Our repair crews draw gears, pulleys and bearings off shafts with screw pullers, and the stuck ones beat them. I'd like you to design a hydraulic gear puller with its own hand pump: one tool that one person carries to the machine, with no separate pump or hose. We'd build 3,000 a year. Everyday pulls are up to 10 tonnes, but the worst ones need 18 tonnes (about 175 kN).

The parts are 120 to 320 mm across, and over that whole range it should grip up to 200 mm behind the end of the shaft. Sometimes only two opposite sides can be reached; less pull is fine then. Now and then they also want a light pull from inside a ring. Give it at least 50 mm of travel without resetting, in no more than 110 pump strokes when it runs light. At full pull the hand shouldn't have to push more than 450 N, friction included. The shafts have the usual 60 degree centre holes to DIN 332, and the tool has to find them and stay centred.

Shafts lie at all angles and there's often a wall or a frame in the way, so it must pump in any position, with the handle pointing whichever way there's room. It has to retract by itself when the pressure is let off. People will keep pumping when something won't move, so it must limit its own force. It lives in dirty, oily workshops and sometimes out in the rain. Keep the whole thing, oil included, under 18.5 kg.

## Design

**What the pull means for each piece**

I rate the puller at 196 kN (20 tonnes), 12% above the worst pull. Three jaws carry 65 kN each along the shaft, and more along their own slant. The other load cases are a ram pumped against its end stop, two-jaw work, and the lever's pull on the pump.

**Choosing the layout**

| Question | Chosen | Alternative, and why it loses |
|---|---|---|
| Bore | 55 mm, 825 bar | 50 mm needs 998 bar, which leaves no room for a relief valve below the piston seal's 1,000 bar. 60 mm needs 693 bar, but 170 cc of oil for 60 mm of travel instead of 143, and a fatter body and yoke |
| Pump | on the cylinder's axis | Beside the cylinder, the lever stays in one plane; turning the body to move it shifts the point 6 mm a turn |
| Oil store | rubber bladder | A tank with air in it can feed air to the pump when tilted |
| Jaws | three | A fourth arm adds about 2 kg, which uses up the mass allowance, and four jaws don't share load evenly on an uneven rim |
| Setting the reach | body screwed through the yoke | Loose spacers get lost and set only in steps |

The yoke still has a fourth lug, opposite the first, so that two jaws can work face to face.

**Cylinder and ram**

The body is 42CrMo4 with a 73 mm thread of 6 mm pitch. At the thread's root (69.4 mm) the hoop stress is 82.5 × (69.4² + 55²)/(69.4² − 55²) = 361 MPa, against a yield of about 650. The lead angle is 1.5 degrees, so the thread locks itself. Nearly five turns engage in the yoke, with a flank pressure of about 115 MPa.

The ram has a 32 mm rod and travels 60 mm. Its weakest ring, round the M22 thread for the nose, has 420 mm²: 196,000/420 = 467 MPa. A spring with 225 N of preload sends it home. A sprung 60 degree point finds the centre hole, then recedes 20 mm until the hardened nose takes the thrust.

**Pump: strokes against hand force**

The plunger moves 19.5 mm. The hand pushes at the middle of the grip, 366 mm from the fulcrum; the plunger is at most 24.2 mm from it.

| Plunger | Strokes for 50 mm | Hand force at 825 bar, without friction |
|---|---|---|
| 8 mm | 121 | 274 N |
| **9 mm** | **96** | **347 N** |
| 10 mm | 78 | 428 N, about 485 N with friction |

Only 9 mm meets both limits at the full rating. Two links let the lever swing while the plunger travels straight. They pull on a collar that turns round the pump barrel, so the handle swivels 360 degrees without a rotating oil joint.

Friction alone would let the handle slide out of its socket where it points down, so a 5 mm spring pin goes through both. Even 450 N along the handle puts only 450/(2 × 12) = 19 MPa of shear on it. The pin has play in the handle, so that the socket carries the pumping load.

Both check valves sit in a separate block under the barrel. Cut straight into the body, their seats would lie nearly 60 mm down a bore.

**Oil, release and overload**

The bladder holds about π/4 × (75² − 36²) × 61 = 207 cc; the ram takes 143. Air enters the cover as the bladder shrinks.

The release screw holds a ball on a 3 mm passage: 7.07 mm² × 82.5 MPa = 583 N, which fingers can manage. Without a stop, the screw would leave its thread after six turns and let the oil out. An M3 set screw in the head reaches into a groove in its stem and stops it at two and a half turns, with the seal still in its bore; two turns open the valve. Even 1.5 Nm on the knob puts only about 1,250 N on the set screw, or 280 MPa of shear. It sits under the cover, which must come off when the seal is renewed, and lever, plunger and collar before it. The relief poppet sits on a 1.5 mm seat under 153 N, so it opens at 865 bar, or 205 kN. Its set screw is hidden under a plug.

**Arms**

Each jaw hangs between two 32 × 6 mm straps. The jaw's tail bears on the round nose of its yoke lug, so on parts wider than about 140 mm the pull presses the hooks inward; on narrower ones friction holds them. There a chain round the jaws must hold the hooks in, worked out for oily faces at full pull. At full spread I estimate 83 kN in a strap pair.

- Straps: 83,000/(2 × 16.8 × 6) = 412 MPa across the holes.
- Bolts, 15 mm fit shank: 41,500 N × 8.25 mm/331 mm³ = 1,030 MPa in bending, against 1,080 for class 12.9. A 13 mm shank would see about 1,590 and bend.
- Jaws: an estimated peak near 1,200 MPa at the hook, just under yield at 44 HRC; to be tested.

The jaws' short upper hooks serve for light inside pulls with the jaws turned over.

**Materials and processes at 3,000 a year**

| Pieces | Material | Process, and what it asks |
|---|---|---|
| Body | 42CrMo4, tempered bar | turn, drill in a jig, grind the bore; R3 at the bore's end; return holes lean 9° so the drill chuck clears the neck; round the M3 hole's edge in the release port, as the seal slides past it |
| Ram, plunger | 42CrMo4 | turn, harden, grind; ram hard chromed; grinding stock |
| Barrel, stop ring | 42CrMo4, 35 HRC | turn, temper, hone the bores |
| Point, nose, poppet, pins | 42CrMo4 | turn, harden |
| Valve block | 42CrMo4 | turn, drill, tap, coin the seats |
| Release screw | C45 | turn, induction harden the tip |
| Fill screw, valve stops, cover nut | 11SMnPb30 | turn from bar |
| Jaws, yoke | 42CrMo4 | drop forge, machine, harden; draft and a flat parting. 9,000 jaws a year pay for dies |
| Straps | 42CrMo4, 44 HRC | blank, pierce small, ream, zinc flake; no electroplating at this hardness |
| Links | S355 | blank, pierce, plate |
| Collar, lever socket | 42CrMo4 | investment cast, bore; even walls, R3 at the socket lug's root |
| Cover | DC01 | deep draw, pierce, paint; large corner radius |
| Handle | S355 tube | saw, drill, chamfer, powder coat |
| Bladder, grip | NBR | mould; thin walls that strip off the core |
| Springs | spring steel | coil |

Bought: bolts, nuts, balls, seals, wiper, felt plug, clamps, circlips, spring pin, set screws for relief and release, relief plug.

**Order of assembly**

1. Fit seal, point spring, point and nose to the ram; push it into the body. Add the return spring and the stop ring, which passes over the 31 mm nose.
2. Fit the release, relief and fill ports. Run the release screw's set screw down on the stem and back it off one turn.
3. Drop the loaded valve block between its O-rings into the neck; tighten the barrel to 130 Nm.
4. Slip the bladder's 34 mm throat over the barrel's 31 mm hexagon and clamp it. Add cover and cover nut.
5. Add collar, its nut, plunger, socket and links.
6. Fill with the point up, slip in a handle, pump out the air with the release open, set the relief valve against a load cell and plug its port.
7. Screw on the yoke from below; add arms and handle, and drive the spring pin through socket and handle.

**Against the brief**

| Target | Verdict |
|---|---|
| 175 kN | to be tested: sized for 196 kN, but the jaws' peak stress is an estimate; finite life at full pull |
| Everyday 10 tonnes | to be tested; I estimate unlimited jaw life up to about 12; the life of straps, bolts and yoke is still to be worked out |
| 120 to 320 mm across | **missed below about 140 mm**: the jaws close to 100, but there the hooks need the chain, still to be worked out; met from 140 to 350 |
| 200 mm reach | met only with the sprung point pushed in, so that the nose touches the shaft: about 213 mm at 320 across. With the point out it is **short at the wide end**: 210 mm at 100 across, 198 at 300, about 193 at 320; to reach 200 there, the jaws must be at least 7 mm longer |
| 50 mm travel, 110 strokes | met: 60 mm; 96 strokes for 50 mm |
| 450 N by hand | to be tested: 347 N plus friction, estimated at 390 |
| Two-sided grip | two opposite lugs take two jaws, at two thirds of the rating (131 kN); open until the second relief valve holds the pull there |
| Inside pull | light pulls only; to be tested |
| DIN 332 centres | met in plain ones and in tapped ones up to M12: 60° point, 15 mm thick. **Missed in tapped ones from M16 up**, whose cone starts at 17 mm: they need a thicker point and a nose to suit, sizes to be worked out |
| Any position, any handle direction | handle direction met: the collar turns 360 degrees, and the spring pin keeps the handle in its socket where it points down. Position to be tested: the bladder must give up 143 of its 207 cc as it folds |
| Retracts by itself | to be tested: the spring still pushes with 225 N at the end of its return, against the friction of seal and wiper |
| Limits its force | **missed with two jaws**, which need a second relief valve, still to be worked out; with three, to be tested: set to open at 205 kN, where the arms' bolts just reach yield at the widest spread |
| Dirt and rain | wiper, felt vent and coatings, but the body is bare steel and needs oiling; to be tested |
| 18.5 kg | to be worked out: the model has 16.5 kg, under 17 with the oil, but the changes called for here add to it |

**Weak spots still open**

- Jaws, straps and yoke wear out at full rating: perhaps a thousand full pulls for the hooks, a rough estimate. Crews must look for cracks. Nothing is left for a proof load above the relief setting, where the skin of yoke and hooks yields. These pieces and the bolts need thicker sections, worked out for a proof load above 205 kN; all the changes together have 1.5 kg to spend.
- Two jaws pumped to the relief setting bend and are scrap. Only the user prevents that, without a gauge to go by. A second relief valve, at 2/3 × 825 = 550 bar, must stay in circuit unless held shut for three-jaw work; it costs another port.
- Ram against stop ring, the body's thread relief yields locally. Repeated stops could crack it, so it needs a larger radius, worked out for 205 kN.
- With the body screwed down and the ram out, the nose stops up to about 74 mm short of the hooks, so a thin part on a short shaft needs a spacer. Loose, that could fly out; the ram needs a screwed-in extension with its own point, its length to be worked out.
- At the widest spread the jaws lean in: they catch a rim 40 mm wide, but not one of 80. The brief gives no rim width, so the crews must be asked for theirs; wide rims need longer hooks.
- The plunger's O-ring works above its catalogue pressure and is a wearing part. A seal rated for the relief setting of 865 bar, with a groove to suit, must replace it before release.

**What can still let go under load**

The model that follows doesn't have the chain round the jaws, the thicker arms, yoke and bolts, the second relief valve, the larger radius in the thread relief, the ram's extension or the plunger's new seal. All of them hold up its release, as each keeps a piece from breaking, slipping or coming out, or oil from spraying out, under someone's hands.

design.py (build123d, millimetres) builds the pieces and their assembly, and ends with product, the parts list, where each made piece names the folder of its shop programs. Its other words: bodies: what moves as one, the first standing still; joins: how the copies of a body hold; joints: a tree, each at 0 in the pose drawn; flexible: thin and springy; stops: copies that meet at the end of a range; loops: pins that close a linkage; springs: their two ends; order: each copy with the way it comes from, and how far; show: about six seconds of the product at work; yearly: how many are made in a year; spec: the ratings, loads, sizes and flows of such a product. Part 1 of 2:

FILE: design.py
"""Self-contained hydraulic gear puller: 20 tons, 60 mm stroke, three jaws."""
import math

from build123d import *


# Round pieces are given as corners (diameter, z). A third number chamfers the corner, or rounds it if negative.
FINE, RELIEF_W, RELIEF_DEPTH = 1.5, 3, 1.1  # pitch of the fine threads, and their relief grooves
DRILL_SLOPE = math.tan(math.radians(59))  # 118 degree drill point
POINT_SLOPE, TIP_D = math.tan(math.radians(30)), 0.7  # 60 degree points, as for the centre holes of DIN 332, and their land
CORD, CORD_GROOVE, CORD_DEPTH = 1.5, 2.2, 1.2  # O-rings and their grooves

# Body; heights on the pump and ram count from its lower end
BODY_D, LEAD, THREAD_TOP, THREAD_DEPTH, THREAD_ANGLE, THREAD_ROOT = 73, 6, 135, 1.8, 30, 2
HEAD_D, HEAD_BOTTOM, HEAD_TOP = 92, 161, 176
BORE, BORE_TOP, BORE_R, SUMP_D, SUMP_H = 55, 152, 3, 42, 1.5  # the bore ends in a radius, above the U-cup's lips
RING_THREAD, RING_H, RING_RELIEF_D, RING_RELIEF_R = 60, 22, 60.5, 0.8  # stop ring, M60 x 1.5, with a rounded thread relief
REGISTER_D, REGISTER_TOP, SPIGOT_D, SPIGOT_TOP = 88.6, 180, 77, 195
LIP_D, LIP_Z, LIP_W = 74.4, 187, 10  # groove for the bladder's wide end
NECK_D, NECK_TOP, NECK_FLOOR, NECK_BORE, NECK_THREAD, NECK_THREAD_L = 36, 271, 213, 22.5, 24, 25
MOUTH_D, MOUTH_Z, MOUTH_LEAD = 24.2, 264.5, 0.6  # the neck's mouth centres the barrel and takes its O-ring
THROAT_D, THROAT_Z, THROAT_W = 34, 263.5, 11  # groove for the bladder's narrow end
INLET_D, INLET_Z, INLET_GROOVE_D = 5, 226.5, 32  # a groove round the neck keeps the bladder off the inlet
OUTLET_D, OUTLET_END, PASSAGE_D = 13, 180, 3.5  # from the outlet valve down to the piston
PASSAGE_AT = 4.5  # the passage lies toward the release port, which keeps the drill for that seat short
BODY_LOWER = [(BODY_D, 0, 2.5), (BODY_D, 148, -20), (84, 158), (HEAD_D, HEAD_BOTTOM), (HEAD_D, HEAD_TOP)]
BODY_UPPER = [(NECK_D, NECK_TOP, 1), (NECK_D, SPIGOT_TOP, -1), (SPIGOT_D, SPIGOT_TOP, -1.5), (SPIGOT_D, REGISTER_TOP, -1),
              (REGISTER_D, REGISTER_TOP, 0.5), (REGISTER_D, HEAD_TOP), (HEAD_D, HEAD_TOP)]
NECK_GROOVES = [(LIP_D, LIP_Z, LIP_W), (INLET_GROOVE_D, INLET_Z, INLET_D + 1), (THROAT_D, THROAT_Z, THROAT_W)]
BODY_BORE = [(BORE + 1.5, RING_H), (BORE, RING_H + 3), (BORE, BORE_TOP, -BORE_R), (SUMP_D, BORE_TOP)]
RING_RELIEF = [(RING_THREAD - FINE, RING_H - RELIEF_W - 1), (RING_RELIEF_D, RING_H - RELIEF_W + RING_RELIEF_R, -RING_RELIEF_R),
               (RING_RELIEF_D, RING_H, -RING_RELIEF_R), (BORE, RING_H)]

# Ports in the head; places along a port count from the body's axis
PORT_Z, RELEASE_WAY, RELIEF_WAY, FILL_WAY = 168.5, 270, 90, 150
PORT_D, PORT_FLOOR, PORT_THREAD, PORT_PITCH, PORT_THREAD_END, CHAMBER_D, PORT_MOUTH = 12, 30, 10, 1, 21, 9, 13.5
PIPE_THREAD, PIPE_PITCH, PIPE_CORE = 13.157, 1.337, 11.8  # the relief port is G1/4: a slim chuck follows the seat's drill into it
CHAMBER_ENDS = {RELEASE_WAY: 18, RELIEF_WAY: 7, FILL_WAY: 18}
TAPS = {way: (PIPE_THREAD, PIPE_PITCH, PIPE_CORE) if way == RELIEF_WAY else (PORT_THREAD, PORT_PITCH, CHAMBER_D) for way in CHAMBER_ENDS}
SEALED_WAYS, RETURN_D, RETURN_AT = (RELEASE_WAY, FILL_WAY), 5, 22  # these screws carry an O-ring; all ports rise into the bladder
RETURN_LEAN = 9  # these holes lean outward, so that the drill's chuck clears the neck
BALL_D, GUIDE_D, GUIDE_END, STEM_D, STEM_PLAY, RELEASE_LIFT = 4, 5, 12.5, 3.5, 0.1, 2  # the release ball lies in a guide
RELEASE_SEAT, RELIEF_SEAT = 3, 1.5  # 0.7 Nm on the knob shuts the release; all seats are coined after cutting
SET_SCREW_L, PLUG_L, PLUG_AF, PLUG_SOCKET, PLUG_TOP = 8, 10, 7, 5, 45.5  # set screw G1/4 and taper plug DIN 906 R1/4
KNOB_D, KNOB_FROM, KNOB_TO, DISH_D, DISH_H = 26, 48, 58, 20, 1
SCREW_TIP, SCREW_NECK, SCREW_LAND, SCREW_SEAL, SCREW_END, SLOT_W, SLOT_H = 25, 30, 32, 35, 45.5, 1.5, 2
# A set screw M3 from above, under the cover, reaches into a groove in the release screw and ends its travel
KEEPER_D, KEEPER_PITCH, KEEPER_L, KEEPER_AF, KEEPER_SOCKET, KEEPER_AT, KEEPER_END = 3, 0.5, 6, 1.5, 2, 42, 4.7
RELEASE_TURNS, KEEPER_TO = 2.5, 45
SCREW_NECK_D, SCREW_STEM = 8.4, (PORT_D - STEM_PLAY, SCREW_LAND, 0.4)
SCREW_STEPS = [(PORT_THREAD, SCREW_NECK), (SCREW_NECK_D, SCREW_NECK), (SCREW_NECK_D, SCREW_LAND), SCREW_STEM]
POPPET_STEM, POPPET_D, POPPET_FLANGE, POPPET_BACK, POPPET_END = 4.4, 11, 7.5, 9.5, 15

# Ram
STROKE, ROD_D, RAM_PLAY, SHOULDER_D = 60, 32, 0.08, 41.5
PISTON_Z, CUP_Z, CUP_ID, CUP_H, CUP_LIP_D = 133, 141, 45, 7, 49
RAM_OUTSIDE = [(ROD_D - RAM_PLAY, 0, 0.6), (ROD_D - RAM_PLAY, RING_H + STROKE), (SHOULDER_D, RING_H + STROKE, 0.5),
               (SHOULDER_D, PISTON_Z, -1), (BORE - RAM_PLAY, PISTON_Z, 0.5), (BORE - RAM_PLAY, CUP_Z)]
RAM_CROWN = [(CUP_ID, CUP_Z), (CUP_ID, CUP_Z + CUP_H + 1), (CUP_LIP_D, CUP_Z + CUP_H + 1), (CUP_LIP_D, BORE_TOP, 0.8)]
WIPER_OD, WIPER_Z, WIPER_H, WIPER_RELIEF, WIPER_LIP = 40, 4, 5, 37.5, 2  # housing ISO 6195 A, open toward the lip
RING_HOLE, RING_HOLE_AT, RING_HOLE_DEPTH = 5, 24.5, 6  # two blind holes for a pin spanner, and a vent
FILTER_D, FILTER_L, FILTER_SEAT = 6, 8, 5.8  # felt, squeezed into a counterbore at the vent's mouth
NOSE_D, NOSE_H, NOSE_FLATS, NOSE_THREAD, NOSE_L, NOSE_BORE = 31, 5, 28, 22, 25, 15.25
POINT_D, POINT_TIP, POINT_TRAVEL, POINT_COLLAR, POINT_TOP = 15, -25, 20, 19, 30  # the point recedes until the nose takes the thrust
RAM_BORE, RAM_THREAD_L, POCKET_D, POCKET_TOP = 20.5, 28, 12, 75
POINT_OUTSIDE = [(TIP_D, POINT_TIP), (POINT_D, POINT_TIP + (POINT_D - TIP_D) / 2 / POINT_SLOPE), (POINT_D, NOSE_L, -0.5),
                 (POINT_COLLAR, NOSE_L), (POINT_COLLAR, POINT_TOP)]

# Valve block, clamped steel on steel by the barrel (130 Nm); an O-ring lies in a recess at each end
BLOCK_D, BLOCK_H, BLOCK_GROOVE_D, BLOCK_GROOVE_W = 22.3, 30, 17, 4
RECESS_D, PILOT_D, PILOT_H, CROSS_D = 18, 14, 0.8, 3  # the block's pilots stand inside the O-rings
VALVE_AT, VALVE_DEPTH, VALVE_BALL, VALVE_SEAT, VALVE_LIFT = 3.5, 12, 3.5, 2.5, 2
STOP_THREAD, STOP_PITCH, STOP_L, STOP_FLATS, STOP_PIN, STOP_TAPPED = 6, 0.75, 4, 2.8, 2.5, 5.5  # a stop shuts each ball and spring in
VALVE_POCKET = STOP_THREAD - STOP_PITCH
BLOCK_INLET = INLET_Z - NECK_FLOOR
BARREL_Z = NECK_FLOOR + BLOCK_H
NECK_SEAL_D, NECK_SEAL_Z = MOUTH_D - 2 * CORD_DEPTH, MOUTH_Z + 2

# Reservoir; the bladder holds about 210 cc of ISO 32 oil, of which the ram takes 143; it is filled with the point up
COVER_T, COVER_TOP, COVER_R, COVER_HOLE = 1.5, 284, 12, 24.5
COVER_RIM = HEAD_TOP + 0.1  # the nut draws it down on the head
AIR_D, AIR_Z, AIR_WAYS = 3, 262, (70, 110)
BLADDER_T, BLADDER_D, BLADDER_TOP = 1.5, 75, 256
CLAMP_W, CLAMP_T, CLAMPED_WALL = 7, 0.6, 1.2  # ear clamps, and the bladder's wall under them
CAP_D, CAP_FOOT_D, CAP_H, CAP_BOSS_D, CAP_THREAD, CAP_THREAD_END, CAP_TOP = 64, 68, 9, 29, 24, 283, 298
CAP_HOLE, CAP_HOLE_AT, CAP_HOLE_DEPTH = 5, 25, 5  # for a pin spanner

# Pump
COLLAR_Z, COLLAR_D, COLLAR_H, JOURNAL_D, NUT_Z, NUT_THREAD, NUT_AF, NUT_H = 299, 30, 23.5, 20, 323, 16, 24, 14.8
BARREL_TOP, BARREL_NOSE_L, COLLAR_SEAL_Z = 337.5, 4, 317  # the collar's O-ring lies high, where the lever bends the barrel least
HEX_AF, HEX_D, HEX_Z, HEX_TOP = 27, 31, 272, 280  # the barrel's hexagon, above the bladder
# The plunger comes down to the valve block: 0.44 cc of dead room against 1.24 cc a stroke, so that it primes
PLUNGER_D, PLUNGER_PLAY, PLUNGER_L, PLUNGER_SEAL, BACKUP_T = 9, 0.04, 107, -101, 1
PLUNGER_HEAD_D, PLUNGER_HEAD_H, PLUNGER_FLATS, PLUNGER_BEVEL = 16, 16, 12, 3  # its eye lies between the socket's cheeks
BARREL_MOUTH = PLUNGER_D + 2 * POINT_SLOPE  # lead-in for the plunger's seal
PIN_D, PIN_PLAY, PIN_HEAD_D, PIN_HEAD_H, PIN_END = 8, 0.12, 13, 2.5, 2.4
CLIP_GROOVE, CLIP_SLOT, CLIP_T, CLIP_PLAY = 7.6, 0.9, 0.8, 0.1  # for circlip DIN 471 8 x 0.8
LUG_T, LUG_R, LUG_AT, LUG_Z, COLLAR_CORE = 9, 10, 25, 311.5, 18
COLLAR_MOUTH, COLLAR_LEAD = 21.2, 20  # a lead-in for the O-ring is cast into the collar's lower mouth
HORN_FROM, HORN_TO = -33, -26  # a horn on the collar's lug, between the links, ends the upstroke
LINK_L, LINK_W, LINK_T, SIDE_PLAY = 45, 16, 3, 0.25

# Lever; the socket's origin is the plunger pin, x runs along the handle
SWIVEL, LEVER_TILT, LEVER_LIFT = 50, 18, 50.5
FULCRUM, EYE_R, LUG_TO, TAIL_DROP = (-24, -3), 8, -12, 9.5  # the lug's tail lands flat on the horn
LUG_TAIL = [(-14.5, -2, 5), (-14.5, -TAIL_DROP, 1), (-7, -TAIL_DROP, 2), (6.5, -7, EYE_R)]  # x, y, radius about the fulcrum, with the lever up
SOCKET_D, SOCKET_Y, SOCKET_FROM, SOCKET_TO, SOCKET_BORE, HANDLE_FROM, SOCKET_CORE = 28, 25, -21, 34, 22.5, -13, 19
SOCKET_LIP = -16  # the handle slips in as far as a lip
CHEEK_GAP, CHEEK_T, CHEEK_BACK = 12.6, 3.5, 22
SADDLE_Y, SADDLE_TO = 7.5, -6.5  # a bridge under the tube ties the lug to the cheeks
ROOT_R, RIM_R = 3, 0.8  # the lug blends into the bridge, and the bridge into the tube, where each stroke bends them
HANDLE_D, HANDLE_WALL, HANDLE_L = 22, 3, 394
# A spring pin, tight in the socket, keeps the handle in; its play in the handle keeps the pumping load off it
HANDLE_PIN_D, HANDLE_PIN_BORE, HANDLE_PIN_FIT, HANDLE_PIN_HOLE, HANDLE_PIN_AT = 5, 3, 0.02, 5.5, -3
GRIP_L, GRIP_END, GRIP_D, GRIP_BELLY, GRIP_BORE = 86, 4, 26, 31, 21

# Yoke, straps and jaws
YOKE_D, YOKE_CORE, YOKE_H, YOKE_AT, YOKE_PIN, THREAD_PLAY, DRAFT = 110, 63, 35, 76.5, 68.5, 0.2, 7
LUG_WAYS = (330, 90, 210, 150)  # the fourth lug stands opposite the first, for two-jaw work at two thirds of the rating
LUG_NOSE, FLANK_FROM, FLANK_R, FLANK_STOCK = 19.1, 49, 4.5, 1  # the lugs' flanks are milled
BOLT_D, BOLT_L, BOLT_AF, BOLT_HEAD, FIT_D, FIT_L, BOLT_HOLE = 14, 55, 21, 8.8, 15, 31, 15.2
LOCK_HEX, LOCK_H, LOCK_D = 12.8, 17, 19.7
STRAP_L, STRAP_W, STRAP_T, STRAP_TILT = 92, 32, 6, 41
JAW_T, SHANK_T, WEB_T, BOSS_D, BOSS_FACE, BOSS_BLEND, JAW_TILT = 20, 19, 16, 40, 33, 30, 2.5
JAW_DRAFT, JAW_EDGE, RAMP, RAMP_R = 5, 1.5, 3, 8
JAW_OUTLINE = [(-62.5, 134, 5), (-57.5, 92, 200), (17.5, -97.5, 380), (20, -176.5, 7), (0, -179.5, 3.5), (10, -199, 14), (48.5, -199, 25),
               (51, -105, 330), (33.5, -25, 200), (-28, 73, 230), (-43.5, 120.5, 3), (-23, 125, 3.5), (-26, 141, 3.5)]  # x, y, radius
JAW_PADS = [(28, -186, 30, 26), (-47, 129, 26, 22)]  # x, y, radius, thickness: the hooks are thicker within these circles
JAW_WEBS = [[(27, -134, 4), (41, -134, 4), (37, -70, 230), (18.5, -21, 5), (0, -28, 5), (20, -80, 280)],
            [(-40, 85, 3), (-48, 82, 3), (-20.5, 19, 5), (-8, 24, 5), (-27, 53, 150)]]  # sunk panels in both faces


def polar(length, angle):
    return Vector(length, 0).rotate(Axis.Z, angle)


def seat(pocket_d, hole_d):
    """How far the edge of a hole lies down the drill's cone at the end of its pocket."""
    return (pocket_d - hole_d) / 2 / DRILL_SLOPE


def perch(ball_d, hole_d):
    """How far a ball's centre lies from the edge that it sits on."""
    return math.sqrt(ball_d**2 - hole_d**2) / 2


# Places worked out from the sizes
PASSAGE = Pos(polar(PASSAGE_AT, RELEASE_WAY))
RETURN_L = (SPIGOT_TOP - PORT_Z) / math.cos(math.radians(RETURN_LEAN))
RELEASE_BALL_AT = GUIDE_END - seat(GUIDE_D, RELEASE_SEAT) + perch(BALL_D, RELEASE_SEAT)
RELEASE_TIP = RELEASE_BALL_AT + BALL_D / 2
KEEPER = Rot(0, 0, RELEASE_WAY) * Pos(KEEPER_AT, 0, 0)
KEEPER_FROM = KEEPER_AT - KEEPER_D / 2 - RELEASE_TURNS * PORT_PITCH
RELEASE_NOSE = [(STEM_D, RELEASE_TIP, 0.5), (STEM_D, SCREW_TIP - 1, -0.5), (PORT_THREAD, SCREW_TIP - 1, 0.7)]
POPPET_TIP = CHAMBER_ENDS[RELIEF_WAY] - seat(PIPE_CORE, RELIEF_SEAT) - (RELIEF_SEAT - TIP_D) / 2 / POINT_SLOPE
POPPET_OUTSIDE = [(TIP_D, POPPET_TIP), (POPPET_STEM, POPPET_TIP + (POPPET_STEM - TIP_D) / 2 / POINT_SLOPE),
                  (POPPET_STEM, POPPET_FLANGE, -0.5), (POPPET_D, POPPET_FLANGE), (POPPET_D, POPPET_BACK)]
FILL_SINK = SCREW_LAND - PORT_FLOOR + seat(PORT_D, PORT_D - STEM_PLAY - 0.8)
BALL_SINK = VALVE_DEPTH + seat(VALVE_POCKET, VALVE_SEAT) - perch(VALVE_BALL, VALVE_SEAT)
STOP_TIP = VALVE_BALL / 2 + VALVE_LIFT - BALL_SINK
VALVES = [Pos(VALVE_AT, 0, BLOCK_H + PILOT_H), Pos(-VALVE_AT, 0, -PILOT_H) * Rot(180, 0, 0)]  # mouths of inlet and outlet valve in the block
SEAT_ENDS = (BLOCK_INLET - BLOCK_H - 2.5, -BLOCK_H - 3)
STOP_OUTSIDE = [(STOP_PIN, STOP_TIP, 0.3), (STOP_PIN, -STOP_L), (STOP_THREAD, -STOP_L, 0.5), (STOP_THREAD, 0)]
FULCRUM_AT = Vector(FULCRUM).rotate(Axis.Z, -LEVER_TILT)
LINK_LEAN = math.degrees(math.asin((LUG_AT + FULCRUM_AT.X) / LINK_L))
PLUNGER_Z = LUG_Z + polar(LINK_L, LINK_LEAN).X - FULCRUM_AT.Y
LEVER_UP = LEVER_LIFT - LEVER_TILT
HORN_TOP = LUG_Z + math.sqrt(LINK_L**2 - (LUG_AT + Vector(FULCRUM).rotate(Axis.Z, LEVER_UP).X)**2) - TAIL_DROP
SOCKET_FLOOR = HANDLE_FROM + seat(SOCKET_BORE, HANDLE_D - 2)
SOCKET_AXIS = Pos(0, SOCKET_Y) * Rot(0, 90, 0)
LINK_GRIP = LUG_T + 2 * (LINK_T + SIDE_PLAY)
SOCKET_GRIP = CHEEK_GAP + 2 * CHEEK_T
PIN_GRIP = SOCKET_GRIP + 2 * SIDE_PLAY
JAW_PIN = Vector(YOKE_PIN, 0) + polar(STRAP_L, -STRAP_TILT)

# Springs: wire, outer diameter, active coils, free length, fitted length
RETURN_SPRING = (4.8, 53, 6, 139, PISTON_Z - RING_H)
POINT_SPRING = (1.2, 11, 13, 52, POCKET_TOP - POINT_TOP)
RELIEF_SPRING = (1.6, 8, 5, 18.5, SCREW_TIP - POPPET_BACK)  # a set screw, locked and hidden under a plug, sets it to open at 865 bar
VALVE_SPRING = (0.25, 3.25, 10, 7.5, BALL_SINK - STOP_L - perch(VALVE_BALL, 2.75))  # opens at 0.3 bar


def outline(corners):
    """A face through corners (x, y); a third number rounds the corner, or chamfers it if negative."""
    with BuildSketch() as sketch:
        with BuildLine():
            Polyline([c[:2] for c in corners], close=True)
        make_face()
        for x, y, size in (c for c in corners if len(c) == 3):
            corner = sketch.vertices().sort_by_distance((x, y, 0))[0]
            fillet(corner, size) if size > 0 else chamfer(corner, -size)
    return sketch.face()


def section(*corners):
    """Half the section of a round piece, ready to revolve about z."""
    return Plane.XZ * outline([(d / 2, z, *(-size for size in edge)) for d, z, *edge in corners])


def band(inner, outer, z, width):
    """The section of a ring or groove whose middle is at z."""
    return section((inner, z - width / 2), (outer, z - width / 2), (outer, z + width / 2), (inner, z + width / 2))


def drilled(d, start, end):
    """What a drill takes out along z: full size from start to end, then its point."""
    tip = end + math.copysign(seat(d, 0), end - start)
    with BuildPart() as hole:
        revolve(section((0, start), (d, start), (d, end), (0, tip)), Axis.Z)
    return hole.part


def port(way, z=PORT_Z):
    """The frame of a cross hole in the body: its z runs outward from the body's axis."""
    return Pos(0, 0, z) * Rot(0, 0, way) * Rot(0, 90, 0)


def riser(way):
    """The frame of a port's return hole: its z runs from the port's axis up into the bladder."""
    return Rot(0, 0, way) * Pos(RETURN_AT, 0, PORT_Z) * Rot(0, RETURN_LEAN, 0)

def thread_turn(floor_d, open_d, floor_w):
    """One turn of the body thread's groove, right-handed, rising from z = 0."""
    open_w = floor_w + abs(open_d - floor_d) * math.tan(math.radians(THREAD_ANGLE / 2))
    groove = section((floor_d, -floor_w / 2), (open_d, -open_w / 2), (open_d, open_w / 2), (floor_d, floor_w / 2))
    return Solid.sweep(groove, Edge.make_helix(LEAD, LEAD, floor_d / 2), is_frenet=True)

def make_body():
    turn = thread_turn(BODY_D - 2 * THREAD_DEPTH, BODY_D + 1, THREAD_ROOT)
    with BuildPart() as body:
        revolve(section((0, 0), *BODY_LOWER, *BODY_UPPER[-2::-1], (0, NECK_TOP)), Axis.Z)
        for d, z, width in NECK_GROOVES:
            revolve(band(d, HEAD_D, z, width), Axis.Z, mode=Mode.SUBTRACT)
        # cylinder
        revolve(section((0, 0), (RING_THREAD, 0), (RING_THREAD, RING_H - RING_RELIEF_R), *BODY_BORE,
                        (SUMP_D, BORE_TOP + SUMP_H), (0, BORE_TOP + SUMP_H)), Axis.Z, mode=Mode.SUBTRACT)
        revolve(section(*RING_RELIEF), Axis.Z, mode=Mode.SUBTRACT)
        # seat of the valve block, and the passage down to the piston
        with Locations((0, 0, NECK_TOP)):
            CounterBoreHole(NECK_BORE / 2, NECK_THREAD / 2, NECK_THREAD_L, NECK_TOP - NECK_FLOOR)
            Hole(RECESS_D / 2, NECK_TOP - NECK_FLOOR + CORD_DEPTH)
        revolve(section((0, NECK_TOP), (MOUTH_D + 2 * MOUTH_LEAD, NECK_TOP), (MOUTH_D, NECK_TOP - MOUTH_LEAD), (MOUTH_D, MOUTH_Z), (0, MOUTH_Z)),
                Axis.Z, mode=Mode.SUBTRACT)
        add([drilled(OUTLET_D, NECK_FLOOR, OUTLET_END), PASSAGE * drilled(PASSAGE_D, BORE_TOP, OUTLET_END)], mode=Mode.SUBTRACT)
        add(port(RELEASE_WAY, INLET_Z) * drilled(INLET_D, NECK_D, 0), mode=Mode.SUBTRACT)
        # three ports, each with a hole up into the bladder
        for way, end in CHAMBER_ENDS.items():
            tap, _, core = TAPS[way]
            add(port(way) * drilled(core, HEAD_D / 2, end), mode=Mode.SUBTRACT)
            with Locations(port(way) * Pos(0, 0, HEAD_D / 2)):
                Hole(tap / 2, HEAD_D / 2 - PORT_THREAD_END)
            add(riser(way) * drilled(RETURN_D, RETURN_L + 1, 0), mode=Mode.SUBTRACT)
        for way in SEALED_WAYS:
            add(port(way) * drilled(PORT_D, HEAD_D / 2, PORT_FLOOR), mode=Mode.SUBTRACT)
            with Locations(port(way) * Pos(0, 0, HEAD_D / 2)):  # lead-in for the O-ring
                CounterSinkHole(PORT_D / 2, PORT_MOUTH / 2, 2, 90)
        for way, d, end in ((RELEASE_WAY, GUIDE_D, GUIDE_END), (RELEASE_WAY, RELEASE_SEAT, PASSAGE_AT), (RELIEF_WAY, RELIEF_SEAT, -PASSAGE_AT)):
            add(port(way) * drilled(d, PORT_FLOOR, end), mode=Mode.SUBTRACT)
        add(KEEPER * drilled(KEEPER_D, REGISTER_TOP, PORT_Z), mode=Mode.SUBTRACT)
        add([Pos(0, 0, z) * turn for z in range(THREAD_TOP - LEAD, -2 * LEAD, -LEAD)], mode=Mode.SUBTRACT)
    return body.part


def make_ram():
    with BuildPart() as ram:
        revolve(section((0, 0), *RAM_OUTSIDE, *RAM_CROWN, (0, BORE_TOP)), Axis.Z)
        with Locations(Rot(180, 0, 0)):
            CounterBoreHole(RAM_BORE / 2, NOSE_THREAD / 2, RAM_THREAD_L, POINT_TOP + POINT_TRAVEL)
            Hole(POCKET_D / 2, POCKET_TOP)
    return ram.part


def make_stop_ring():
    with BuildPart() as ring:
        revolve(section((WIPER_RELIEF, 0, 0.5), (RING_THREAD, 0, 1), (RING_THREAD, RING_H, 1), (ROD_D, RING_H, 0.5), (ROD_D, WIPER_Z), (WIPER_RELIEF, WIPER_Z)), Axis.Z)
        revolve(band(ROD_D, WIPER_OD, WIPER_Z + WIPER_H / 2, WIPER_H), Axis.Z, mode=Mode.SUBTRACT)
        with PolarLocations(RING_HOLE_AT, 2):
            add(drilled(RING_HOLE, 0, RING_HOLE_DEPTH), mode=Mode.SUBTRACT)
        with Locations((0, RING_HOLE_AT)):  # vents the spring's room
            Hole(RING_HOLE / 2)
            add(drilled(FILTER_SEAT, 0, FILTER_L), mode=Mode.SUBTRACT)
    return ring.part


def make_nose():
    with BuildPart() as nose:
        revolve(section((NOSE_BORE, -NOSE_H), (NOSE_D, -NOSE_H, 0.5), (NOSE_D, 0), (NOSE_THREAD, 0), (NOSE_THREAD, NOSE_L, 1),
                        (NOSE_BORE, NOSE_L, 0.5)), Axis.Z)
        revolve(band(NOSE_THREAD - 2 * RELIEF_DEPTH, NOSE_THREAD, RELIEF_W / 2, RELIEF_W), Axis.Z, mode=Mode.SUBTRACT)
        Box(NOSE_D + 2, NOSE_FLATS, 4 * NOSE_L, mode=Mode.INTERSECT)
    return nose.part


def make_point():
    with BuildPart() as point:
        revolve(section((0, POINT_TIP), *POINT_OUTSIDE, (0, POINT_TOP)), Axis.Z)
    return point.part


def make_release_screw():
    with BuildPart() as screw:
        revolve(section((0, RELEASE_TIP), *RELEASE_NOSE, *SCREW_STEPS,
                        (PORT_D - STEM_PLAY, KNOB_FROM, -0.5), (KNOB_D, KNOB_FROM, 1), (KNOB_D, KNOB_TO, 1), (0, KNOB_TO)), Axis.Z)
        revolve(band(PORT_D - 2 * CORD_DEPTH, PORT_D, SCREW_SEAL, CORD_GROOVE), Axis.Z, mode=Mode.SUBTRACT)
        revolve(band(SCREW_NECK_D, PORT_D, (KEEPER_FROM + KEEPER_TO) / 2, KEEPER_TO - KEEPER_FROM), Axis.Z, mode=Mode.SUBTRACT)
        with Locations((0, 0, KNOB_TO)):
            Hole(DISH_D / 2, DISH_H)
    return screw.part


def make_port_screw():
    """Closes the fill port."""
    with BuildPart() as screw:
        revolve(section((0, SCREW_TIP), (PORT_THREAD, SCREW_TIP, 0.7), *SCREW_STEPS, (PORT_D - STEM_PLAY, SCREW_END), (0, SCREW_END)), Axis.Z)
        revolve(band(PORT_D - 2 * CORD_DEPTH, PORT_D, SCREW_SEAL, CORD_GROOVE), Axis.Z, mode=Mode.SUBTRACT)
        with Locations((0, 0, SCREW_END)):
            Box(PORT_D + 2, SLOT_W, 2 * SLOT_H, mode=Mode.SUBTRACT)
    return screw.part


def make_poppet():
    with BuildPart() as poppet:
        revolve(section((0, POPPET_TIP), *POPPET_OUTSIDE, (POPPET_STEM, POPPET_BACK), (POPPET_STEM, POPPET_END), (0, POPPET_END)), Axis.Z)
    return poppet.part


BLOCK_END = [(PILOT_D, -PILOT_H), (PILOT_D, 0), (BLOCK_D, 0, 0.3)]
BLOCK_TOP = [(d, BLOCK_H - z, *edge) for d, z, *edge in BLOCK_END]


def make_valve_block():
    with BuildPart() as block:
        revolve(section((0, -PILOT_H), *BLOCK_END, *BLOCK_TOP[::-1], (0, BLOCK_H + PILOT_H)), Axis.Z)
        revolve(band(BLOCK_GROOVE_D, BLOCK_D + 1, BLOCK_INLET, BLOCK_GROOVE_W), Axis.Z, mode=Mode.SUBTRACT)
        for valve, end in zip(VALVES, SEAT_ENDS):
            add([valve * drilled(VALVE_POCKET, 0, -VALVE_DEPTH), valve * drilled(VALVE_SEAT, 0, end)], mode=Mode.SUBTRACT)
            with Locations(valve):
                Hole(STOP_THREAD / 2, STOP_TAPPED)
        add(port(0, BLOCK_INLET) * drilled(CROSS_D, BLOCK_D, VALVE_AT - 1), mode=Mode.SUBTRACT)  # feeds the inlet valve from the groove
    return block.part


def make_valve_stop():
    """Its pin guides the spring and ends the ball's lift; its flats pass the oil and take a forked key."""
    with BuildPart() as stop:
        revolve(section((0, STOP_TIP), *STOP_OUTSIDE, (0, 0)), Axis.Z)
        Box(STOP_FLATS, 2 * STOP_THREAD, 2 * VALVE_DEPTH, mode=Mode.INTERSECT)
    return stop.part


BARREL_LOWER = [(NECK_THREAD - 2 * RELIEF_DEPTH, BARREL_Z), (NECK_THREAD - 2 * RELIEF_DEPTH, BARREL_Z + BARREL_NOSE_L),
                (NECK_THREAD, BARREL_Z + BARREL_NOSE_L + RELIEF_DEPTH), (NECK_THREAD, NECK_SEAL_Z - 1), (MOUTH_D - 0.1, NECK_SEAL_Z + 1),
                (MOUTH_D - 0.1, HEX_Z, -0.5), (HEX_D, HEX_Z)]
BARREL_UPPER = [(NUT_THREAD, BARREL_TOP, 1), (NUT_THREAD, NUT_Z), (JOURNAL_D - 0.1, NUT_Z, 0.5), (JOURNAL_D - 0.1, COLLAR_Z), (CAP_THREAD, COLLAR_Z, 1),
                (CAP_THREAD, HEX_TOP, -0.8), (HEX_D, HEX_TOP)]
BARREL_GROOVES = [(JOURNAL_D - 2 * CORD_DEPTH, COLLAR_SEAL_Z, CORD_GROOVE), (NUT_THREAD - 2 * RELIEF_DEPTH, NUT_Z + RELIEF_W / 2, RELIEF_W),
                  (NECK_SEAL_D, NECK_SEAL_Z, RELIEF_W)]


def make_barrel():
    with BuildPart() as barrel:
        revolve(section((PLUNGER_D, BARREL_Z + CORD_DEPTH), (RECESS_D, BARREL_Z + CORD_DEPTH), (RECESS_D, BARREL_Z), *BARREL_LOWER, *BARREL_UPPER[::-1],
                        (BARREL_MOUTH, BARREL_TOP), (PLUNGER_D, BARREL_TOP - 1)), Axis.Z)
        for d, z, width in BARREL_GROOVES:
            revolve(band(d, HEX_D, z, width), Axis.Z, mode=Mode.SUBTRACT)
        with BuildSketch():
            RegularPolygon(HEX_AF / 2, 6, major_radius=False)
        extrude(amount=BARREL_TOP, mode=Mode.INTERSECT)
    return barrel.part


def make_plunger():
    d, neck = PLUNGER_D - PLUNGER_PLAY, -PLUNGER_HEAD_H / 2
    with BuildPart() as plunger:
        revolve(section((0, -PLUNGER_L), (d, -PLUNGER_L, 0.6), (d, neck), (PLUNGER_HEAD_D, neck), (PLUNGER_HEAD_D, -neck, PLUNGER_BEVEL), (0, -neck)), Axis.Z)
        Box(2 * PLUNGER_HEAD_D, PLUNGER_FLATS, 3 * PLUNGER_L, mode=Mode.INTERSECT)
        revolve(band(PLUNGER_D - 2 * CORD_DEPTH, PLUNGER_D, PLUNGER_SEAL, CORD_GROOVE + 2 * BACKUP_T), Axis.Z, mode=Mode.SUBTRACT)
        with Locations(Plane.XZ):
            Hole(PIN_D / 2)
    return plunger.part


BLADDER_INSIDE = [(LIP_D, LIP_Z - LIP_W / 2), (LIP_D, LIP_Z + LIP_W / 2 - 1.5), (SPIGOT_D, LIP_Z + LIP_W / 2), (SPIGOT_D, SPIGOT_TOP),
                  (BLADDER_D, BLADDER_TOP, -10), (THROAT_D, THROAT_Z - THROAT_W / 2 + 0.5), (THROAT_D, THROAT_Z + THROAT_W / 2)]


def make_bladder():
    wall = 2 * BLADDER_T
    outside = [(d + wall, z) for d, z in BLADDER_INSIDE[:4]]
    outside += [(BLADDER_D + wall, BLADDER_TOP + BLADDER_T, -11.5), (THROAT_D + wall, BLADDER_INSIDE[-2][1] + BLADDER_T, -1), (THROAT_D + wall, BLADDER_INSIDE[-1][1])]
    with BuildPart() as bladder:
        revolve(section(*BLADDER_INSIDE, *outside[::-1]), Axis.Z)
    return bladder.part


def make_cover():
    inner, under = HEAD_D - 2 * COVER_T, COVER_TOP - COVER_T
    with BuildPart() as cover:
        revolve(section((HEAD_D, COVER_RIM), (HEAD_D, COVER_TOP, -COVER_R), (COVER_HOLE, COVER_TOP), (COVER_HOLE, under),
                        (inner, under, COVER_T - COVER_R), (inner, COVER_RIM)), Axis.Z)
        with Locations(*(port(way, AIR_Z) * Pos(0, 0, HEAD_D / 2) for way in AIR_WAYS)):
            Hole(AIR_D / 2, 2 * COVER_T)
    return cover.part


CAP_OUTSIDE = [(CAP_BOSS_D, CAP_TOP, 0.5), (CAP_BOSS_D, COVER_TOP + CAP_H, -1), (CAP_D, COVER_TOP + CAP_H, 1), (CAP_D, COVER_TOP + 4, -3),
               (CAP_FOOT_D, COVER_TOP + 1), (CAP_FOOT_D, COVER_TOP)]


def make_cover_nut():
    with BuildPart() as nut:
        revolve(section((CAP_THREAD, CAP_TOP), *CAP_OUTSIDE, (CAP_THREAD, COVER_TOP)), Axis.Z)
        with PolarLocations(CAP_HOLE_AT, 2):
            add(drilled(CAP_HOLE, CAP_TOP, COVER_TOP + CAP_H - CAP_HOLE_DEPTH), mode=Mode.SUBTRACT)
    return nut.part


def make_collar(machined=True):
    eye, top = LUG_Z - COLLAR_Z, HORN_TOP - COLLAR_Z
    with BuildPart() as collar:
        Cylinder(COLLAR_D / 2, COLLAR_H, align=(Align.CENTER, Align.CENTER, Align.MIN))
        with BuildSketch(Plane.XZ) as lug:
            SlotCenterPoint((-LUG_AT / 2, eye), (0, eye), 2 * LUG_R)
            add(outline([(HORN_FROM, eye), (HORN_TO + 4, eye), (HORN_TO, top, 0.5), (HORN_FROM, top, 0.5)]))
            fillet(lug.vertices().filter_by(lambda v: v.X < -COLLAR_D / 2 and eye < v.Y < COLLAR_H and abs(v.X + LUG_AT) > 0.1), 2)
        extrude(amount=LUG_T / 2, both=True)
        fillet(collar.edges().filter_by(Axis.Z).filter_by(lambda e: abs(e.length - 2 * LUG_R) < 0.01), 1)
        with Locations(Rot(180, 0, 0)):
            CounterSinkHole((JOURNAL_D if machined else COLLAR_CORE) / 2, COLLAR_MOUTH / 2, counter_sink_angle=2 * COLLAR_LEAD)
        if machined:
            with Locations(Plane.XZ * Pos(-LUG_AT, eye)):
                Hole(PIN_D / 2)
    return collar.part

def make_socket(machined=True):
    root = SOCKET_Y - SOCKET_D / 2 + 1
    tail = [(*tuple(Vector(FULCRUM) + Vector(x, y).rotate(Axis.Z, -LEVER_UP))[:2], r) for x, y, r in LUG_TAIL]
    drop = NUT_Z + NUT_H - PLUNGER_Z  # the heel lands on the nut and ends the downstroke
    toe, heel = (Vector(along, drop).rotate(Axis.Z, LEVER_TILT) for along in (-3, 17))
    with BuildPart() as socket:
        extrude(outline([*tail, (LUG_TO, FULCRUM[1], 3), (LUG_TO, root), (SOCKET_FROM + 1, root)]), LUG_T / 2, both=True)
        extrude(outline([(SOCKET_FROM, SADDLE_Y, 1), (SADDLE_TO, SADDLE_Y), (SADDLE_TO, SOCKET_Y), (SOCKET_FROM, SOCKET_Y)]), SOCKET_GRIP / 2, both=True)
        fillet(socket.edges(Select.NEW), ROOT_R)
        add(SOCKET_AXIS * revolve(section((0, SOCKET_FROM), (SOCKET_D, SOCKET_FROM), (SOCKET_D, SOCKET_TO, -RIM_R), (0, SOCKET_TO)), Axis.Z, mode=Mode.PRIVATE))
        cheek = outline([(-EYE_R, SOCKET_Y), (-EYE_R, -4, 8), (toe.X, toe.Y, 3), (heel.X, heel.Y, 2), (CHEEK_BACK, SOCKET_Y)])
        for side in (1, -1):
            extrude(Pos(0, 0, side * (CHEEK_GAP + CHEEK_T) / 2) * cheek, CHEEK_T / 2, both=True)
        fillet(socket.edges().filter_by(Axis.X).filter_by(lambda e: abs(abs(e.center().Z) - CHEEK_GAP / 2) < 0.01), 1)
        fillet(socket.edges().filter_by(Axis.X).filter_by(lambda e: abs(abs(e.center().Z) - SOCKET_GRIP / 2) < 0.01 and e.center().Y > root), ROOT_R)
        fillet(socket.faces().filter_by(Plane.YZ).sort_by(Axis.X)[0].edges().sort_by(Axis.Y)[-1], RIM_R)
        with Locations(SOCKET_AXIS * Pos(0, 0, SOCKET_TO)):
            Hole(SOCKET_CORE / 2)
        if machined:
            add([SOCKET_AXIS * drilled(SOCKET_BORE, *span) for span in ((SOCKET_TO, SOCKET_FLOOR), (SOCKET_FROM, SOCKET_LIP))], mode=Mode.SUBTRACT)
            with Locations((HANDLE_PIN_AT, SOCKET_Y)):
                Hole(HANDLE_PIN_D / 2)
            with Locations((0, 0), FULCRUM):
                Hole(PIN_D / 2)
    return socket.part


def make_strap(length=STRAP_L, width=STRAP_W, thickness=STRAP_T, hole=BOLT_HOLE):
    with BuildPart() as strap:
        with BuildSketch():
            SlotCenterPoint((length / 2, 0), (0, 0), width)
            with Locations((0, 0), (length, 0)):
                Circle(hole / 2, mode=Mode.SUBTRACT)
        extrude(amount=thickness)
    return strap.part


def make_link():
    return make_strap(LINK_L, LINK_W, LINK_T, PIN_D)


def make_pin(grip):
    d, end = PIN_D - PIN_PLAY, grip + PIN_END
    with BuildPart() as pin:
        revolve(section((0, -PIN_HEAD_H), (PIN_HEAD_D, -PIN_HEAD_H), (PIN_HEAD_D, 0), (d, 0), (d, end, 0.5), (0, end)), Axis.Z)
        revolve(band(CLIP_GROOVE, PIN_D, grip + CLIP_PLAY + CLIP_SLOT / 2, CLIP_SLOT), Axis.Z, mode=Mode.SUBTRACT)
    return pin.part


def make_link_pin():
    return make_pin(LINK_GRIP)


def make_plunger_pin():
    return make_pin(PIN_GRIP)


def make_ring(inner, outer, height):
    with BuildPart() as ring:
        revolve(band(inner, outer, height / 2, height), Axis.Z)
    return ring.part


def make_handle():
    bore = HANDLE_D - 2 * HANDLE_WALL
    with BuildPart() as handle:
        revolve(section((bore, 0, 0.5), (HANDLE_D, 0, 1), (HANDLE_D, HANDLE_L), (bore, HANDLE_L)), Axis.Z)
        with Locations(Pos(0, 0, HANDLE_PIN_AT - HANDLE_FROM) * Rot(0, 90, 0)):
            Cylinder(HANDLE_PIN_HOLE / 2, 2 * HANDLE_D, mode=Mode.SUBTRACT)
    return handle.part


def make_grip():
    with BuildPart() as grip:
        revolve(section((GRIP_BORE, 0), (GRIP_D, 0, -1), (GRIP_BELLY, 0.6 * GRIP_L, -400), (GRIP_D + 2, GRIP_L, -8), (0, GRIP_L),
                        (0, GRIP_L - GRIP_END), (GRIP_BORE, GRIP_L - GRIP_END)), Axis.Z)
    return grip.part


def make_spring(wire, outer, coils, free, fitted):
    return make_ring(outer - 2 * wire, outer, fitted)


def make_return_spring():
    return make_spring(*RETURN_SPRING)


def make_point_spring():
    return make_spring(*POINT_SPRING)


def make_relief_spring():
    return make_spring(*RELIEF_SPRING)


def make_valve_spring():
    return make_spring(*VALVE_SPRING)


YOKE_BORE = BODY_D - 2 * (THREAD_DEPTH - THREAD_PLAY)
YOKE_FLOOR = BODY_D + 2 * THREAD_PLAY
YOKE_FLOOR_W, RUN_OUT_D, RUN_OUT_H = 3.2, 74, 6  # the thread runs out in a recess underneath
YOKE_PHASE = (THREAD_TOP - YOKE_AT + LEAD / 2) % LEAD
JAW_WAYS = LUG_WAYS[:3]


def lug_pin(way):
    """The frame of a lug's bolt hole: x runs outward, y up and z along the bolt."""
    return Rot(0, 0, way) * Pos(YOKE_PIN, 0, 0) * Rot(90, 0, 0)


def make_yoke_forging():
    half, slope = YOKE_H / 2, math.tan(math.radians(DRAFT))
    mouth = YOKE_CORE + 2 * half * slope
    with BuildSketch() as nose:  # the jaw's tail bears on this arc about the bolt
        Circle(LUG_NOSE)
        Rectangle(2 * YOKE_H, YOKE_H, mode=Mode.INTERSECT)
        fillet(nose.vertices().filter_by(lambda v: v.X > 0 and abs(v.Y) > 1), 8)
    with BuildSketch() as beyond:
        Rectangle(YOKE_H, 2 * YOKE_H, align=(Align.MIN, Align.CENTER))
        add(nose.sketch, mode=Mode.SUBTRACT)
    with BuildPart() as yoke:
        with BuildSketch() as plan:
            Circle(YOKE_D / 2)
            for way in LUG_WAYS:
                Rectangle(YOKE_PIN + YOKE_H - 2, JAW_T + 2 * (FLANK_STOCK + half * slope), rotation=way, align=(Align.MIN, Align.CENTER))
            fillet(plan.vertices().filter_by(lambda v: Vector(v).length < YOKE_D / 2 + 1 and abs(v.Y) > 1), 4)
        extrude(amount=half, taper=DRAFT)
        fillet(yoke.faces().sort_by(Axis.Z)[-1].edges(), 2.5)
        mirror(about=Plane.XY)
        for way in LUG_WAYS:
            extrude(lug_pin(way) * beyond.face(), JAW_T, both=True, mode=Mode.SUBTRACT)
        revolve(section((0, -half), (mouth, -half), (YOKE_CORE, 0), (mouth, half), (0, half)), Axis.Z, mode=Mode.SUBTRACT)
    return yoke.part


def make_yoke():
    turn = thread_turn(YOKE_FLOOR, YOKE_BORE - 1, YOKE_FLOOR_W)
    forging = make_yoke_forging()
    with BuildPart() as yoke:
        add(forging)
        for way in LUG_WAYS:
            with BuildSketch(Plane.XY.rotated((0, 0, way))):
                for y in (JAW_T / 2 + FLANK_R, -JAW_T / 2 - FLANK_R):
                    SlotCenterPoint((YOKE_PIN + LUG_NOSE / 2, y), (FLANK_FROM + FLANK_R, y), 2 * FLANK_R)
            extrude(amount=YOKE_H, both=True, mode=Mode.SUBTRACT)
            with Locations(lug_pin(way)):
                Cylinder(BOLT_HOLE / 2, 2 * JAW_T, mode=Mode.SUBTRACT)
        with Locations(Pos(0, 0, -YOKE_H / 2) * Rot(180, 0, 0)):
            CounterBoreHole(YOKE_BORE / 2, RUN_OUT_D / 2, RUN_OUT_H)
        add([Pos(0, 0, YOKE_PHASE + k * LEAD) * turn for k in range(-3, 4)], mode=Mode.SUBTRACT)
    return yoke.part


def jaw_outline():
    with BuildSketch() as sketch:
        add(outline(JAW_OUTLINE))
        Circle(BOSS_D / 2)
        fillet(sketch.vertices().filter_by(lambda v: abs(Vector(v).length - BOSS_D / 2) < 0.01), BOSS_BLEND)
    return sketch.face()


def make_jaw_forging():
    profile = jaw_outline()
    hollows = [extrude(outline(web), (SHANK_T - WEB_T) / 2, dir=(0, 0, 1), taper=35) for web in JAW_WEBS]
    with BuildPart() as levels:  # the shank's thickness, and the ramps up to the hooks
        Box(600, 600, SHANK_T)
        for x, y, r, t in JAW_PADS:
            with Locations((x, y, t / 4)):
                Cone(r + RAMP * t / 2, r, t / 2)
        fillet(levels.edges().filter_by(GeomType.CIRCLE), RAMP_R)
    with BuildPart() as jaw:
        extrude(profile, 0.75 * JAW_T, dir=(0, 0, 1))
        draft(jaw.faces().filter_by(Plane.XY, reverse=True), Plane.XY, JAW_DRAFT)
        add(levels.part, mode=Mode.INTERSECT)
        flanks = jaw.faces().filter_by(lambda f: abs(f.normal_at().Z) < 0.2)
        fillet(flanks.edges().filter_by(lambda e: e.bounding_box().min.Z > 1), JAW_EDGE)
        add([hollow.mirror(Plane.XY.offset(SHANK_T / 4)) for hollow in hollows], mode=Mode.SUBTRACT)
        revolve(section((0, SHANK_T / 2), (BOSS_FACE + 2, SHANK_T / 2), (BOSS_FACE, JAW_T / 2), (0, JAW_T / 2)), Axis.Z)
        mirror(about=Plane.XY)
    return jaw.part


def make_jaw():
    forging = make_jaw_forging()
    with BuildPart() as jaw:
        add(forging)
        Hole(BOLT_HOLE / 2)
    return jaw.part


# Bought parts
def hexagon(across, height, bore=0):
    corner = across / math.cos(math.pi / 6)
    bevel = (corner - across) / 2 * 0.8
    with BuildPart() as part:
        with BuildSketch():
            RegularPolygon(corner / 2, 6)
        extrude(amount=height)
        revolve(section((bore, 0), (across, 0), (corner + 0.1, bevel), (corner + 0.1, height - bevel), (across, height), (bore, height)), Axis.Z, mode=Mode.INTERSECT)
    return part.part


def make_bolt():
    with BuildPart() as bolt:
        add(hexagon(BOLT_AF, BOLT_HEAD))
        revolve(section((0, -BOLT_L), (BOLT_D, -BOLT_L, 0.6), (BOLT_D, -FIT_L), (FIT_D, -FIT_L), (FIT_D, 0), (0, 0)), Axis.Z)
    return bolt.part


def make_lock_nut():
    with BuildPart() as nut:
        add(hexagon(BOLT_AF, LOCK_HEX, BOLT_D))
        revolve(section((BOLT_D, LOCK_HEX), (LOCK_D, LOCK_HEX), (LOCK_D, LOCK_H, -1.5), (BOLT_D, LOCK_H)), Axis.Z)
    return nut.part


def make_socket_screw(length, d=PIPE_THREAD, across=PLUG_AF, socket=PLUG_SOCKET, edge=0.8):
    with BuildPart() as screw:
        revolve(section((0, -length), (d, -length, edge), (d, 0, edge), (0, 0)), Axis.Z)
        with BuildSketch():
            RegularPolygon(across / 2, 6, major_radius=False)
        extrude(amount=-socket, mode=Mode.SUBTRACT)
    return screw.part


def make_filter():
    with BuildPart() as plug:
        Cylinder(FILTER_D / 2, FILTER_L, align=(Align.CENTER, Align.CENTER, Align.MIN))
    return plug.part


def make_ball(d):
    with BuildPart() as ball:
        Sphere(d / 2)
    return ball.part


def make_o_ring(groove_d):
    with BuildPart() as ring:
        Torus((groove_d + CORD) / 2, CORD / 2)
    return ring.part


def make_ear_clamp(groove_d):
    r = groove_d / 2 + CLAMPED_WALL
    with BuildPart() as clamp:
        with BuildSketch():
            with Locations((r + 1.5, 0)):
                RectangleRounded(4, 7, 1)
                RectangleRounded(4 - 2 * CLAMP_T, 7 - 2 * CLAMP_T, 0.4, mode=Mode.SUBTRACT)
            Circle(r + CLAMP_T)
            Circle(r, mode=Mode.SUBTRACT)
        extrude(amount=CLAMP_W / 2, both=True)
    return clamp.part


def make_backup_ring():
    with BuildPart() as ring:
        revolve(band(PLUNGER_D - 2 * CORD_DEPTH, PLUNGER_D, BACKUP_T / 2, BACKUP_T), Axis.Z, 355)
    return ring.part


def make_u_cup():
    middle = (CUP_ID + BORE) / 2
    with BuildPart() as cup:
        revolve(section((CUP_ID, 0, 0.4), (BORE, 0, 0.4), (BORE, 3), (BORE + 0.3, CUP_H - 1), (BORE, CUP_H), (middle + 2, CUP_H), (middle, 4),
                        (middle - 2, CUP_H), (CUP_ID, CUP_H), (CUP_ID - 1.2, CUP_H - 1), (CUP_ID, 3)), Axis.Z)  # its lips press on groove and bore
    return cup.part


def make_wiper():
    with BuildPart() as wiper:
        revolve(section((ROD_D - 0.8, -WIPER_LIP), (ROD_D + 1.5, -WIPER_LIP), (WIPER_RELIEF - 1, 0), (WIPER_OD, 0), (WIPER_OD, WIPER_H),
                        (ROD_D + 1, WIPER_H), (ROD_D + 1, 1)), Axis.Z)  # its lip presses on the rod
    return wiper.part


def make_circlip():
    inner = CLIP_GROOVE / 2
    with BuildPart() as clip:
        with BuildSketch():
            with Locations((0, 0.3)):
                Circle(inner + 1.2)
            with Locations((-2.1, -4.4), (2.1, -4.4)):
                RectangleRounded(2.4, 4.2, 0.8)
            Circle(inner, mode=Mode.SUBTRACT)
            Rectangle(1.8, PIN_D, align=(Align.CENTER, Align.MAX), mode=Mode.SUBTRACT)
            with Locations((-2.1, -5.3), (2.1, -5.3)):
                Circle(0.6, mode=Mode.SUBTRACT)
        extrude(amount=CLIP_T)
    return clip.part


YOKE_Z = round(-jaw_outline().rotate(Axis.Z, JAW_TILT).bounding_box().min.Y - JAW_PIN.Y, 2)
BODY = Pos(0, 0, YOKE_Z - YOKE_AT)
RELEASE, RELIEF, FILL = (BODY * port(way) for way in CHAMBER_ENDS)
PUMP = BODY * Rot(0, 0, SWIVEL)
LEVER = PUMP * Pos(0, 0, PLUNGER_Z) * Rot(90, 0, 0) * Rot(0, 0, -LEVER_TILT)
LINK = PUMP * Pos(-LUG_AT, 0, LUG_Z) * Rot(90, 0, 0) * Rot(0, 0, 90 - LINK_LEAN)
LINK_PINS = [LINK * Pos(x, 0, -LINK_GRIP / 2) for x in (0, LINK_L)]
PLUNGER_PIN = LEVER * Pos(0, 0, -SOCKET_GRIP / 2)
HANDLE = LEVER * SOCKET_AXIS * Pos(0, 0, HANDLE_FROM)
BLOCK = BODY * Pos(0, 0, NECK_FLOOR)
INLET, OUTLET = (BLOCK * valve for valve in VALVES)
VALVE_SPRING_FROM = -STOP_L - VALVE_SPRING[-1]
ARMS = [Pos(0, 0, YOKE_Z) * lug_pin(way) * Rot(0, 0, -STRAP_TILT) for way in JAW_WAYS]
JAWS = [arm * Pos(STRAP_L, 0) * Rot(0, 0, STRAP_TILT + JAW_TILT) for arm in ARMS]
STRAP_OUT = JAW_T / 2 + SIDE_PLAY + STRAP_T
PIVOTS = [arm * Pos(x, 0) * Rot(0, 0, STRAP_TILT + 30) for arm in ARMS for x in (0, STRAP_L)]

if __name__ == "__main__":
    strap, jaw, bolt, lock_nut, link, link_pin, circlip = make_strap(), make_jaw(), make_bolt(), make_lock_nut(), make_link(), make_link_pin(), make_circlip()
    port_seal, block_seal = make_o_ring(PORT_D - 2 * CORD_DEPTH), make_o_ring(RECESS_D - 2 * CORD)
    valve_ball, valve_spring, valve_stop, backup_ring = make_ball(VALVE_BALL), make_valve_spring(), make_valve_stop(), make_backup_ring()
    plunger_seal = BODY * Pos(0, 0, PLUNGER_Z + PLUNGER_SEAL)
    assembly = Compound(children=[
        Pos(0, 0, YOKE_Z) * make_yoke(),  # Yoke-1
        *[arm * Pos(0, 0, z) * strap for arm in ARMS for z in (STRAP_OUT - STRAP_T, -STRAP_OUT)],  # Strap
        *[place * jaw for place in JAWS],  # Jaw
        *[place * Pos(0, 0, STRAP_OUT) * bolt for place in PIVOTS],  # Bolt
        *[place * Rot(180, 0, 0) * Pos(0, 0, STRAP_OUT) * lock_nut for place in PIVOTS],  # Lock nut
        BODY * make_body(),  # Body-1
        BODY * make_ram(),  # Ram-1
        BODY * Pos(0, 0, CUP_Z) * make_u_cup(),  # Piston seal-1
        BODY * Pos(0, 0, RING_H) * make_return_spring(),  # Return spring-1
        BODY * make_stop_ring(),  # Stop ring-1
        BODY * Pos(0, 0, WIPER_Z) * make_wiper(),  # Wiper-1
        BODY * Pos(0, RING_HOLE_AT) * make_filter(),  # Vent filter-1
        BODY * make_nose(),  # Nose-1
        BODY * make_point(),  # Point-1
        BODY * Pos(0, 0, POINT_TOP) * make_point_spring(),  # Point spring-1
        RELEASE * Pos(0, 0, RELEASE_BALL_AT) * make_ball(BALL_D),  # Release ball-1
        RELEASE * make_release_screw(),  # Release screw-1
        BODY * KEEPER * Pos(0, 0, PORT_Z + KEEPER_END + KEEPER_L) * make_socket_screw(KEEPER_L, KEEPER_D, KEEPER_AF, KEEPER_SOCKET, 0.3),  # Keeper screw-1
        RELIEF * make_poppet(),  # Poppet-1
        RELIEF * Pos(0, 0, POPPET_BACK) * make_relief_spring(),  # Relief spring-1
